A refrigerator maker needs a fan-cooled condenser coil for a household model. It sits beside the compressor in the machine compartment, turns hot R134a gas into liquid, and must run for ten years in damp, dusty kitchen air without cleaning. It is a cheap product, bought on price.

Hot gas arrives on the compressor's side and liquid leaves on the other. The fitter hangs the coil in the cabinet's brackets and brazes both lines from the rear. The coil must arrive dry inside and have no wire or sheet ends that cut hands. The brackets can be placed to suit the coil.

| Need | Target or limit |
|---|---|
| Yearly volume | 200,000 |
| Heat rejected | at least 180 W, condensing no more than 15 K above room air, with a fan flow of 100 m³/h |
| Room, with everything fitted for shipping | 330 mm wide, 180 mm deep, 220 mm high; air flows along the width |
| Mass | at most 2.0 kg |
| Pressure | 15 bar in service; no yield at 25 bar; no burst at 75 bar |
| Refrigerant passage | at least 3.0 mm clear |
| Line connections | plain ends to SAE J526, 4.76 ±0.08 mm, straight for at least 25 mm, for 3/16 inch brazing sockets |
| Bracket slots | 17 mm wide, in walls 5 mm thick |
| Compressor speed | 48 to 58 Hz; nothing on the fitted coil may resonate there |
| Lint | at least 5 mm clear between neighbouring fins, if there are any |
| Shipping closures | pull off by hand at 4 to 20 N, without bending the coil |

## Design

**How much surface 180 W needs**

A flow of 100 m³/h carries about 32 W per kelvin, so 180 W warms the air by 5.6 K. The mean air is then some 3 K above the room, which leaves 12 K between metal and air. I assume 40 W/m²K for slow air over thin round parts. The coil needs 180 / (40 × 12) = 0.375 m².

The other loads are small. Pressure is modest for a thin tube, and the coil's weight is under 20 N. Vibration and leaks deserve more care.

**Bare tube, or tube with wires**

The ends must be 4.76 mm tube, so I use that size throughout. With a 0.7 mm wall the bore is 3.36 mm, above the 3.0 mm limit.

Bare tube gives 0.015 m² per metre. For 0.45 m², which leaves some margin, it takes 30 m and weighs 2.1 kg, over the limit. Steel wire of 1.4 mm gives the same surface for about 60% of the mass, and it stiffens the passes. Punched plate fins pay off when packed closely, which the lint rule forbids, and they need press tools and expanded tubes.

So the coil is steel tube with steel wires welded across it:

- tube: 14.5 m × π × 4.76 mm = 0.217 m²
- fins: 51.3 m × π × 1.4 mm = 0.226 m²
- with the tie wires: 0.45 m²

**Ten small layers across the air**

Four large layers standing along the airflow could carry this surface with only three joints. Each is about 7.5 mm thick over its wires, so together they fill 30 mm of the 180 mm depth, and most of the air would slip between them. I set ten smaller layers across the flow instead, so that the air crosses one grid after another.

Each layer has nine passes, 120 mm straight, at 22 mm pitch. Every tube bend has an 11 mm centre-line radius, 2.3 diameters, which a 0.7 mm wall takes without a mandrel. One bend former serves the passes, the crossovers between layers and the tails.

The layers lean 1° alternately. A gap is 22 mm between tube axes at its crossover and 28.1 mm at the other side. The mean pitch is 25.1 mm.

**One long tube, or ten joined lengths**

The best circuit is one 14.5 m tube from coil, finned flat and then folded, with no joints. Our bender takes only 6 m bars, and we can't fold a finned mat. Each layer is therefore bent and finned on its own, then brazed to the next: one inlet length, eight identical middle lengths and one outlet length. A middle length is 1.39 m, so a bar yields four.

The price is nine sleeves with eighteen brazed laps. They sit at the open edges of the block, five at the bottom rear and four at the top front, where a torch can reach them again after a leak test. A sleeve is 10 mm long and reamed to 4.95 mm, which leaves a brazing gap of 0.055 to 0.135 mm a side over the tube's tolerance. At 25 bar the end force of 44 N puts 0.6 MPa of shear on a 5 mm lap.

**Fins that leave room for lint, joints and mounts**

Each face has fourteen wires over 107 mm, at pitches of 7 and 9 mm. The tightest clear gap on a face is 5.6 mm; a 6 mm pitch would leave 4.6 mm and fail. The wires lie in opposite pairs, so the welding electrodes balance.

The end pair beside each sleeve stops one pass short, or it would cross the joint itself. That makes 262 full wires and 18 short ones. All ends are turned in round a pass. An edge die turns the full wires after welding. The short ones have an end inside the layer where the die can't reach, so they are curled first.

**Holding the stack together**

Four tie wires of 2.5 mm cross all ten layers, one pair at the rear and one at the front. Each pair lies just outside two passes joined by return bends, so it slides in from the open edge. The ends are hooked inwards past the outer fins.

**Rubber mounts that clip on**

Six EPDM mounts snap over outer passes of the second and eighth layers, four below and two on top. Their 17 × 5 mm waists fill the bracket slots. The brackets go at 150.4 mm across the layers and, below, 66 mm along the passes.

A keyhole throat of 3.4 mm, 71% of the tube, holds the mount on. A pocket over one pair of fins stops it sliding or turning. A mount is 15 mm long, so the next fins must be 9 mm away; at 7 mm its flanges would foul them.

The lower mounts don't share the weight evenly. The front one under the eighth layer takes about 7 of the 17 N.

**Tails and the compressor's shake**

The inlet tail runs round the first layer at mid-height and has several bends, which give it some flex. Its level legs lie at heights between two passes, clear of the welding electrodes. The outlet tail drops down the front and turns back along the last layer. Both ends point to the rear, straight for 47 and 95 mm.

**Making and assembling it**

We buy in tube, wire and silver solder; there are no bought components. The mounts and the TPE shipping caps are injection moulded.

1. Bend the ten lengths. Weld the fins to each loose layer and turn the ends in.
2. Stack the layers in a jig. Braze each sleeve with nitrogen in the bore.
3. Slide in the tie wires and weld them.
4. Gauge the tails, then proof-test and leak-test.
5. Mask the two ends, then electrocoat and bake the weldment. Rubber and caps stay out of the oven.
6. Blow through with dry nitrogen, push on the caps and snap on the mounts.

**Check against the brief**

| Target | Verdict |
|---|---|
| 180 W | To be tested. With the fins 92% effective the surface counts as 0.43 m²; estimate 0.43 × 40 × 11.8 = 200 W, if ducting keeps the air inside the block |
| 330 × 180 × 220 mm | Met: 300 × 160 × 200 mm with caps and mounts |
| 2.0 kg | Met: 1.73 kg |
| 25 and 75 bar | Met by calculation. The sleeve is worst: 2.5 × 6.35 / 1.4 = 11.3 MPa, and 34 MPa at 75 bar, against 235 MPa yield. Braze quality to be tested |
| 3.0 mm passage | 3.36 mm in the straights; bends to be tested |
| Tube ends | Met: SAE J526 tube, 4.76 ±0.08 mm, masked from the coating and straight for 47 and 95 mm |
| Bracket slots | Met: waist 17 × 5 mm |
| No resonance at 48 to 58 Hz | Missed on a very soft discharge line, where the inlet tail comes down to about 50 Hz. The rest is to be tested. Estimates: block 28 to 33 Hz, inlet tail 100 to 163 Hz on a line that holds its end |
| 5 mm between fins | Missed. Side by side in the airflow the fins are 5.6 mm apart, but twins on opposite faces, one behind the other, are 4.7 mm apart, and their turned ends 0.75 mm. The tie wires pass 1 mm from the end fins and may catch lint there. Before release the buyer must accept these gaps, or the fins need a new layout, which the model still lacks, and the surface has to be worked out again |
| Closures, 4 to 20 N | To be tested. Estimate 5 to 16 N, too near the 17 N at which a tail may bend, so the cap has to change |
| No cutting ends | Ends turned in; to be checked by hand on first coils |
| Dry inside on arrival | To be tested: moisture in capped coils after shipping and storage |
| Ten years in damp, dusty air without cleaning | To be tested on coated coils, for rust and for heat lost to dust |
| Volume and low price | Not shown. 200,000 coils take 2 million finned layers and 1.8 million brazed sleeves a year; cycle times, stations and cost have to be worked out before release |

The weak spots:

- Eighteen laps are eighteen possible leaks. With coil stock and a folding jig they should go.
- The inlet tail's estimate assumes that the discharge line holds its end. A very soft line could bring it down to about 50 Hz, inside the compressor's range. Before release a wire stay, which the model still lacks, must tie the tail to the first layer. Its place and the size of its welds have to be worked out, and it must be proven to keep the tail above 58 Hz on the buyer's discharge line without overstressing the welds.
- The outlet tail passes 3.2 mm from a return bend, hence the gauge.
- A tail may yield at about 17 N, little more than the tightest cap's pull and less than the 20 N allowed. The cap's sealing band, now 4.4 mm in bore and 5 mm long, must be eased and its pull worked out again, to stay above 4 N yet well below 17 N. Even then the fitter should hold the tube.

design.py (build123d, millimetres) builds the pieces and their assembly, and ends with product, the parts list, where each made piece names the folder of its shop programs. Its other words: joins: how the copies of a body hold; order: each copy with the way it comes from, and how far; set: formed after fitting; part_of: the larger machine; yearly: how many are made in a year; spec: the ratings, loads, sizes and flows of such a product.

FILE: design.py
"""Wire-on-tube refrigerator condenser of ten layers, with its rubber mounts and shipping caps."""
from itertools import accumulate, cycle, pairwise
from math import radians, sin, sqrt

from build123d import *


# Tube: SAE J526, 3/16 inch; its plain ends fit 3/16 inch brazing sockets
TUBE_D = 4.76
TUBE_WALL = 0.7
BEND_R = 11
PASS_L = 120
PASS_PITCH = 2 * BEND_R  # as wide as a crossover
PASSES = 9
LAYERS = 10
LAYER_H = (PASSES - 1) * PASS_PITCH
LEAN = 1  # degrees; each gap opens away from its crossover
LAYER_PITCH = PASS_PITCH + LAYER_H * sin(radians(LEAN))

# Wires
FIN_D = 1.4
FIN_R = (TUBE_D + FIN_D) / 2
FIN_WRAP = 80  # degrees; the sheared ends are turned in over the outer passes, away from the fitter's hands
FIN_PITCHES = [7] * 2 + [9] * 6 + [7] * 3 + [9] * 2  # front to back; wide where the mounts sit
FIN_Y = list(accumulate(FIN_PITCHES, initial=-sum(FIN_PITCHES) / 2))
TIE_D = 2.5
TIE_SPAN = 239
TIE_HOOK = 13
TIE_R = 4
TIE_Y = 56.5
BACK_TIE_PASS, FRONT_TIE_PASS = 5, 2  # one tie lies under this pass and one on the next above
SET_DOWN = 0.04

# Joints: the bender takes only 6 m bars and can't fold a finned mat, so each layer is bent and welded flat
# and then brazed to the next, in place of one folded tube from coil
SLEEVE_D = 6.35  # SAE J526, 1/4 inch
SLEEVE_BORE = 4.95  # reamed, so that it slips over any tube of the standard with a brazing gap
SLEEVE_L = 10  # each lap is seven walls long
JOINT_Y = FIN_Y[-1]  # at a layer's open corner, where the last pair of fins stops one pass short
CROSSOVER_LEG = 7.5  # straight and round for the bender's clamp and the sleeve

# Mount
MOUNT_W = 24
MOUNT_L = 15
MOUNT_R = 3.5
MOUNT_EDGE_R = 0.5
WAIST_D = 17
WAIST_L = 5
GRIP_D = 4.3  # stretched a tenth over the tube
THROAT_W, MOUTH_W = 3.4, 6
POCKET_W, POCKET_L = 9, 3
MOUNT_LAYERS = (1, 7)
BACK_MOUNT_Y, FRONT_MOUNT_Y = FIN_Y[12], FIN_Y[4]

# Cap
CAP_D = 8.5
CAP_L = 36
CAP_DRAFT = 0.5  # degrees
CAP_END = 2
CAP_EDGE_R = 0.8
CAP_BAND_D, CAP_BAND, CAP_LEAD = 4.4, 5, 1  # a short, light seal that pulls off without bending the tail
CAP_GUIDE_D, CAP_MOUTH_D = 4.9, 5.4  # the rest of the bore is clear of the tube and drafted

# Tails, as ends and corners in the direction of flow; level legs lie between two passes, clear of the electrodes
BOTTOM_Z = MOUNT_W / 2
TAIL_Y = -81
INLET_Z, OUTLET_Z = BOTTOM_Z + 6.5 * PASS_PITCH, BOTTOM_Z + 4.5 * PASS_PITCH
RUN_X, RUN_Y = -131, -77  # the inlet's run round the first layer
RUN_Z = BOTTOM_Z + 3.5 * PASS_PITCH
INLET_END = [(-134, 74, INLET_Z), (-140, 16, INLET_Z)]
INLET_DROP = [(-165, 19, 136), (-152, 28, 111), (RUN_X, 29, RUN_Z)]
RISER_X = -95
INLET_TAIL = [*INLET_END, *INLET_DROP, (RUN_X, RUN_Y, RUN_Z), (RISER_X, RUN_Y, RUN_Z)]
OUTLET_TAIL = [(120, TAIL_Y, OUTLET_Z), (131, 24, OUTLET_Z)]


def layer_plane(layer):
    """Origin in the middle of a layer, x square to it, z up along its fins."""
    x = (layer - (LAYERS - 1) / 2) * LAYER_PITCH
    return Plane(Location((x, 0, BOTTOM_Z + LAYER_H / 2), (0, LEAN if layer % 2 else -LEAN, 0)))


def on_pass(layer, row, y=0):
    """A point on the axis of a pass; layers count from the left and rows from the bottom, from 0."""
    return layer_plane(layer).from_local_coords((0, y, row * PASS_PITCH - LAYER_H / 2))


def tube_place(layer):
    """Every second tube is upside down, so the circuit runs down the first layer, up the second, and so on."""
    return layer_plane(layer).location * Rot(X=180 * (layer % 2))


def joint_place(layer):
    """Where a layer's plain end meets the crossover of the next."""
    return tube_place(layer) * Pos(0, JOINT_Y, -LAYER_H / 2)


def tube_path(layer):
    """One layer about its own middle, in the direction of flow: tail or crossover, passes, plain end or tail."""
    own = Plane(tube_place(layer)).to_local_coords
    middles = [Vector(0, 0, LAYER_H / 2 - n * PASS_PITCH) for n in range(PASSES)]
    halves = [Vector(0, (-1) ** n * PASS_L / 2, 0) for n in range(PASSES)]
    with BuildLine() as path:
        if layer == 0:
            FilletPolyline(*map(own, INLET_TAIL), middles[0] + (0, TAIL_Y, 0), middles[0] + halves[0], radius=BEND_R)
        else:
            joint = own(joint_place(layer - 1).position)
            leg = Line(joint, joint - (0, CROSSOVER_LEG, 0))
            crossover = TangentArc(leg @ 1, middles[0] - (0, JOINT_Y + CROSSOVER_LEG, 0), tangent=leg % 1)
            Line(crossover @ 1, middles[0] + halves[0])
        for (upper, lower), half in zip(pairwise(middles), halves):
            TangentArc(upper + half, lower + half, tangent=half)
        for middle, half in zip(middles[1:-1], halves[1:]):
            Line(middle - half, middle + half)
        if layer == LAYERS - 1:
            FilletPolyline(middles[-1] - halves[-1], middles[-1] - (0, TAIL_Y, 0), *map(own, OUTLET_TAIL), radius=BEND_R)
        else:
            Line(middles[-1] - halves[-1], middles[-1] + (0, JOINT_Y, 0))
    return path.wire()


def fin_path(passes):
    """Along Z across so many passes, which lie toward -X."""
    z = (passes - 1) * PASS_PITCH / 2
    with BuildLine(Plane.XZ) as path:
        CenterArc((-FIN_R, -z), FIN_R, -FIN_WRAP, FIN_WRAP)
        Line((0, -z), (0, z))
        CenterArc((-FIN_R, z), FIN_R, 0, FIN_WRAP)
    return Wire(path.line.edges())


def tie_path():
    x = TIE_SPAN / 2
    with BuildLine() as path:
        FilletPolyline((-x, -TIE_HOOK), (-x, 0), (x, 0), (x, -TIE_HOOK), radius=TIE_R)
    return path.wire()


def bent(path, d, wall=None):
    """Wire, or tube if it has a wall, along a centre line."""
    with BuildPart() as stock:
        with BuildSketch(Plane(path @ 0, z_dir=path % 0)):
            Circle(d / 2)
            if wall:
                Circle(d / 2 - wall, mode=Mode.SUBTRACT)
        sweep(path=path)
    return stock.part


def make_inlet_tube():
    return bent(tube_path(0), TUBE_D, TUBE_WALL)


def make_middle_tube():
    return bent(tube_path(1), TUBE_D, TUBE_WALL)


def make_outlet_tube():
    return bent(tube_path(LAYERS - 1), TUBE_D, TUBE_WALL)


def make_sleeve():
    with BuildPart() as sleeve:
        with BuildSketch(Plane.XZ):
            Circle(SLEEVE_D / 2)
            Circle(SLEEVE_BORE / 2, mode=Mode.SUBTRACT)
        extrude(amount=SLEEVE_L / 2, both=True)
    return sleeve.part


def make_fin_wire():
    return bent(fin_path(PASSES), FIN_D)


def make_short_fin_wire():
    return bent(fin_path(PASSES - 1), FIN_D)


def make_tie_wire():
    return bent(tie_path(), TIE_D)


def make_mount():
    """A grommet about Y, open toward +Z; its waist sits in a slot of the cabinet's bracket."""
    with BuildPart() as mount:
        with BuildSketch(Plane.XZ.offset(WAIST_L / 2)):
            RectangleRounded(MOUNT_W, MOUNT_W, MOUNT_R)
        extrude(amount=(MOUNT_L - WAIST_L) / 2)
        fillet(mount.faces().filter_by(Axis.Y).edges(), MOUNT_EDGE_R)
        mirror(about=Plane.XZ)
        Cylinder(WAIST_D / 2, WAIST_L, rotation=(90, 0, 0))
        with BuildSketch(Plane.XZ):  # flared keyhole that snaps over the tube
            Circle(GRIP_D / 2)
            lip = sqrt(GRIP_D ** 2 - THROAT_W ** 2) / 2
            Polygon((-THROAT_W / 2, lip), (THROAT_W / 2, lip), (MOUTH_W / 2, MOUNT_W / 2),
                    (-MOUTH_W / 2, MOUNT_W / 2), align=None)
        extrude(amount=MOUNT_L / 2, both=True, mode=Mode.SUBTRACT)
        with BuildPart(mode=Mode.SUBTRACT) as pocket:  # keys on a pair of fins, with an even wall round it
            with BuildSketch(Plane.XZ):
                SlotCenterPoint((0, MOUNT_W / 2), (0, 0), POCKET_W)
            extrude(amount=POCKET_L / 2, both=True)
            fillet(pocket.faces().filter_by(Axis.Y).edges(), MOUNT_EDGE_R)
    return mount.part


def make_cap():
    """Open toward -Z; the tube's end stops at z = 0."""
    mouth = CAP_END - CAP_L
    with BuildPart() as cap:
        with BuildSketch(Plane.XY.offset(mouth)):
            Circle(CAP_D / 2)
        extrude(amount=CAP_L, taper=CAP_DRAFT)
        fillet(cap.edges().sort_by(Axis.Z)[-1], CAP_EDGE_R)
        with BuildSketch(Plane.XZ):
            Polygon((0, 0), (0, mouth), (CAP_MOUTH_D / 2, mouth), (CAP_GUIDE_D / 2, -CAP_BAND - CAP_LEAD),
                    (CAP_BAND_D / 2, -CAP_BAND), (CAP_BAND_D / 2, 0), align=None)
        revolve(axis=Axis.Z, mode=Mode.SUBTRACT)
    return cap.part


def fin_place(layer, side, y, z=0):
    return layer_plane(layer).location * Pos(side * (FIN_R - SET_DOWN), y, z) * Rot(Z=0 if side > 0 else 180)


TIE_Z = (TUBE_D + TIE_D) / 2 - SET_DOWN
SIDES = (-1, 1)
middle_places = [tube_place(layer) for layer in range(1, LAYERS - 1)]
sleeve_places = [joint_place(layer) for layer in range(LAYERS - 1)]
short_spots = [(layer, side, (-1) ** layer * JOINT_Y) for layer in range(LAYERS - 1) for side in SIDES]
fin_spots = [(layer, side, y) for layer in range(LAYERS) for side in SIDES for y in FIN_Y
             if (layer, side, y) not in short_spots]
short_places = [fin_place(layer, side, y, (-1) ** layer * PASS_PITCH / 2) for layer, side, y in short_spots]
tie_places = [Rot(Z=turn) * Pos(0, TIE_Y, on_pass(0, row + up).Z + z)
              for turn, row in ((0, BACK_TIE_PASS), (180, FRONT_TIE_PASS)) for up, z in ((0, -TIE_Z), (1, TIE_Z))]
top_places = [Pos(on_pass(layer, PASSES - 1, BACK_MOUNT_Y)) * Rot(Y=180) for layer in MOUNT_LAYERS]
foot_places = [Pos(on_pass(layer, 0, y)) for y in (BACK_MOUNT_Y, FRONT_MOUNT_Y) for layer in MOUNT_LAYERS]
ports = [Plane(end, z_dir=Vector(end) - Vector(corner)) for end, corner in (INLET_END, OUTLET_TAIL[::-1])]

if __name__ == "__main__":
    middle, sleeve, fin, short_fin = make_middle_tube(), make_sleeve(), make_fin_wire(), make_short_fin_wire()
    tie, mount, cap = make_tie_wire(), make_mount(), make_cap()
    assembly = Compound(children=[
        tube_place(0) * make_inlet_tube(),  # Inlet tube-1
        *[place * middle for place in middle_places],  # Middle tube
        tube_place(LAYERS - 1) * make_outlet_tube(),  # Outlet tube-1
        *[place * sleeve for place in sleeve_places],  # Sleeve
        *[fin_place(*spot) * fin for spot in fin_spots],  # Fin wire
        *[place * short_fin for place in short_places],  # Short fin wire
        *[place * tie for place in tie_places],  # Tie wire
        *[place * mount for place in top_places + foot_places],  # Mount
        *[port.location * cap for port in ports],  # Cap
    ])


def copies(piece, places):
    return [f"{piece}-{n + 1}" for n in range(len(places))]


tubes = ["Inlet tube-1", *copies("Middle tube", middle_places), "Outlet tube-1"]
fins = dict(zip(copies("Fin wire", fin_spots), fin_spots))
short_fins = dict(zip(copies("Short fin wire", short_spots), short_spots))
sleeves, ties, caps = copies("Sleeve", sleeve_places), copies("Tie wire", tie_places), copies("Cap", ports)
mounts = copies("Mount", top_places + foot_places)


def layer_steps(layer):
    """A layer gets its fins alone, flat between the press welder's electrodes; only then is it stacked and brazed."""
    name, face, comb = f"layer {layer + 1}", layer_plane(layer).x_dir, layer_plane(layer).z_dir * (LAYER_H + PASS_PITCH)
    welded = {"group": name, "steps": [
        {"put": [tubes[layer]]},
        *[{"put": [fin], "path": [face * side * TUBE_D, comb]} for fin, (on, side, _) in short_fins.items() if on == layer],
        # straight wires are fed along the fixture's combs, welded, and then turned in at their ends by an edge die
        *[{"put": [fin for fin, spot in fins.items() if spot[:2] == (layer, side)], "path": [face * side, comb]}
          for side in SIDES]]}
    if layer == 0:
        return [welded, {"put": [f"@{name}"]}]
    out = Vector(0, 1 if layer % 2 else -1, 0)
    return [welded, {"put": [sleeves[layer - 1]], "from": out, "travel": 35},
            {"put": [f"@{name}"], "path": [out * SLEEVE_L, [2 * LAYER_PITCH, 0, 0]]}]


BLACK_STEEL = {"material": "mild steel S235", "finish": "gloss black paint"}

product = {
    "name": "Wire-on-tube refrigerator condenser",
    "yearly": 200000,
    "part_of": "refrigerator",
    "pieces": {
        "Inlet tube": {"folder": "inlet_tube", **BLACK_STEEL},
        "Middle tube": {"folder": "middle_tube", **BLACK_STEEL},
        "Outlet tube": {"folder": "outlet_tube", **BLACK_STEEL},
        "Sleeve": {"folder": "sleeve", **BLACK_STEEL},
        "Fin wire": {"folder": "fin_wire", "set": True, **BLACK_STEEL},
        "Short fin wire": {"folder": "short_fin_wire", **BLACK_STEEL},
        "Tie wire": {"folder": "tie_wire", **BLACK_STEEL},
        # 35 Shore A, so that the block bounces well below compressor speed
        "Mount": {"folder": "mount", "material": "rubber EPDM", "finish": "black rubber"},
        "Cap": {"folder": "cap", "material": "TPE", "finish": "#b8281e plastic"},
    },
    "joins": [
        # sleeves: silver-brazed in the stacking jig, both laps in one heat, with nitrogen in the bore
        *[[name, tube, "solder"] for name, pair in zip(sleeves, pairwise(tubes)) for tube in pair],
        # wires: a resistance weld at every crossing
        *[[name, tubes[layer], "weld"] for name, (layer, _, _) in (fins | short_fins).items()],
        *[[name, tube, "weld"] for name in ties for tube in tubes],
        *[[name, tubes[layer], "snap"] for name, layer in zip(mounts, cycle(MOUNT_LAYERS))],
        # the caps are stretched on by hand for shipping, and come off before brazing
        [caps[0], tubes[0], "press"],
        [caps[1], tubes[-1], "press"],
    ],
    "order": [
        *[step for layer in range(LAYERS) for step in layer_steps(layer)],
        {"put": ties[:2], "from": [0, 1, 0], "travel": 50},
        {"put": ties[2:], "from": [0, -1, 0], "travel": 50},
        # the weldment is leak-tested, coated and baked before caps and mounts go on
        *[{"put": [name], "from": port.z_dir, "travel": CAP_L + 5} for name, port in zip(caps, ports)],
        {"put": mounts[:2], "from": [0, 0, 1], "travel": MOUNT_W},
        {"put": mounts[2:], "from": [0, 0, -1], "travel": MOUNT_W},
    ],
    "spec": {
        "size": [300, 160, 200],
        "grams": 1730,
        "loads": [{"in": name, "bar": 25} for name in tubes + sleeves],  # proof pressure
        "flows": [{"of": "refrigerant R134a", "bar": 15, "bore": 3,  # in service, with the caps off
                   "in": ports[0].offset(-2).origin, "out": ports[1].offset(-2).origin}],
    },
}
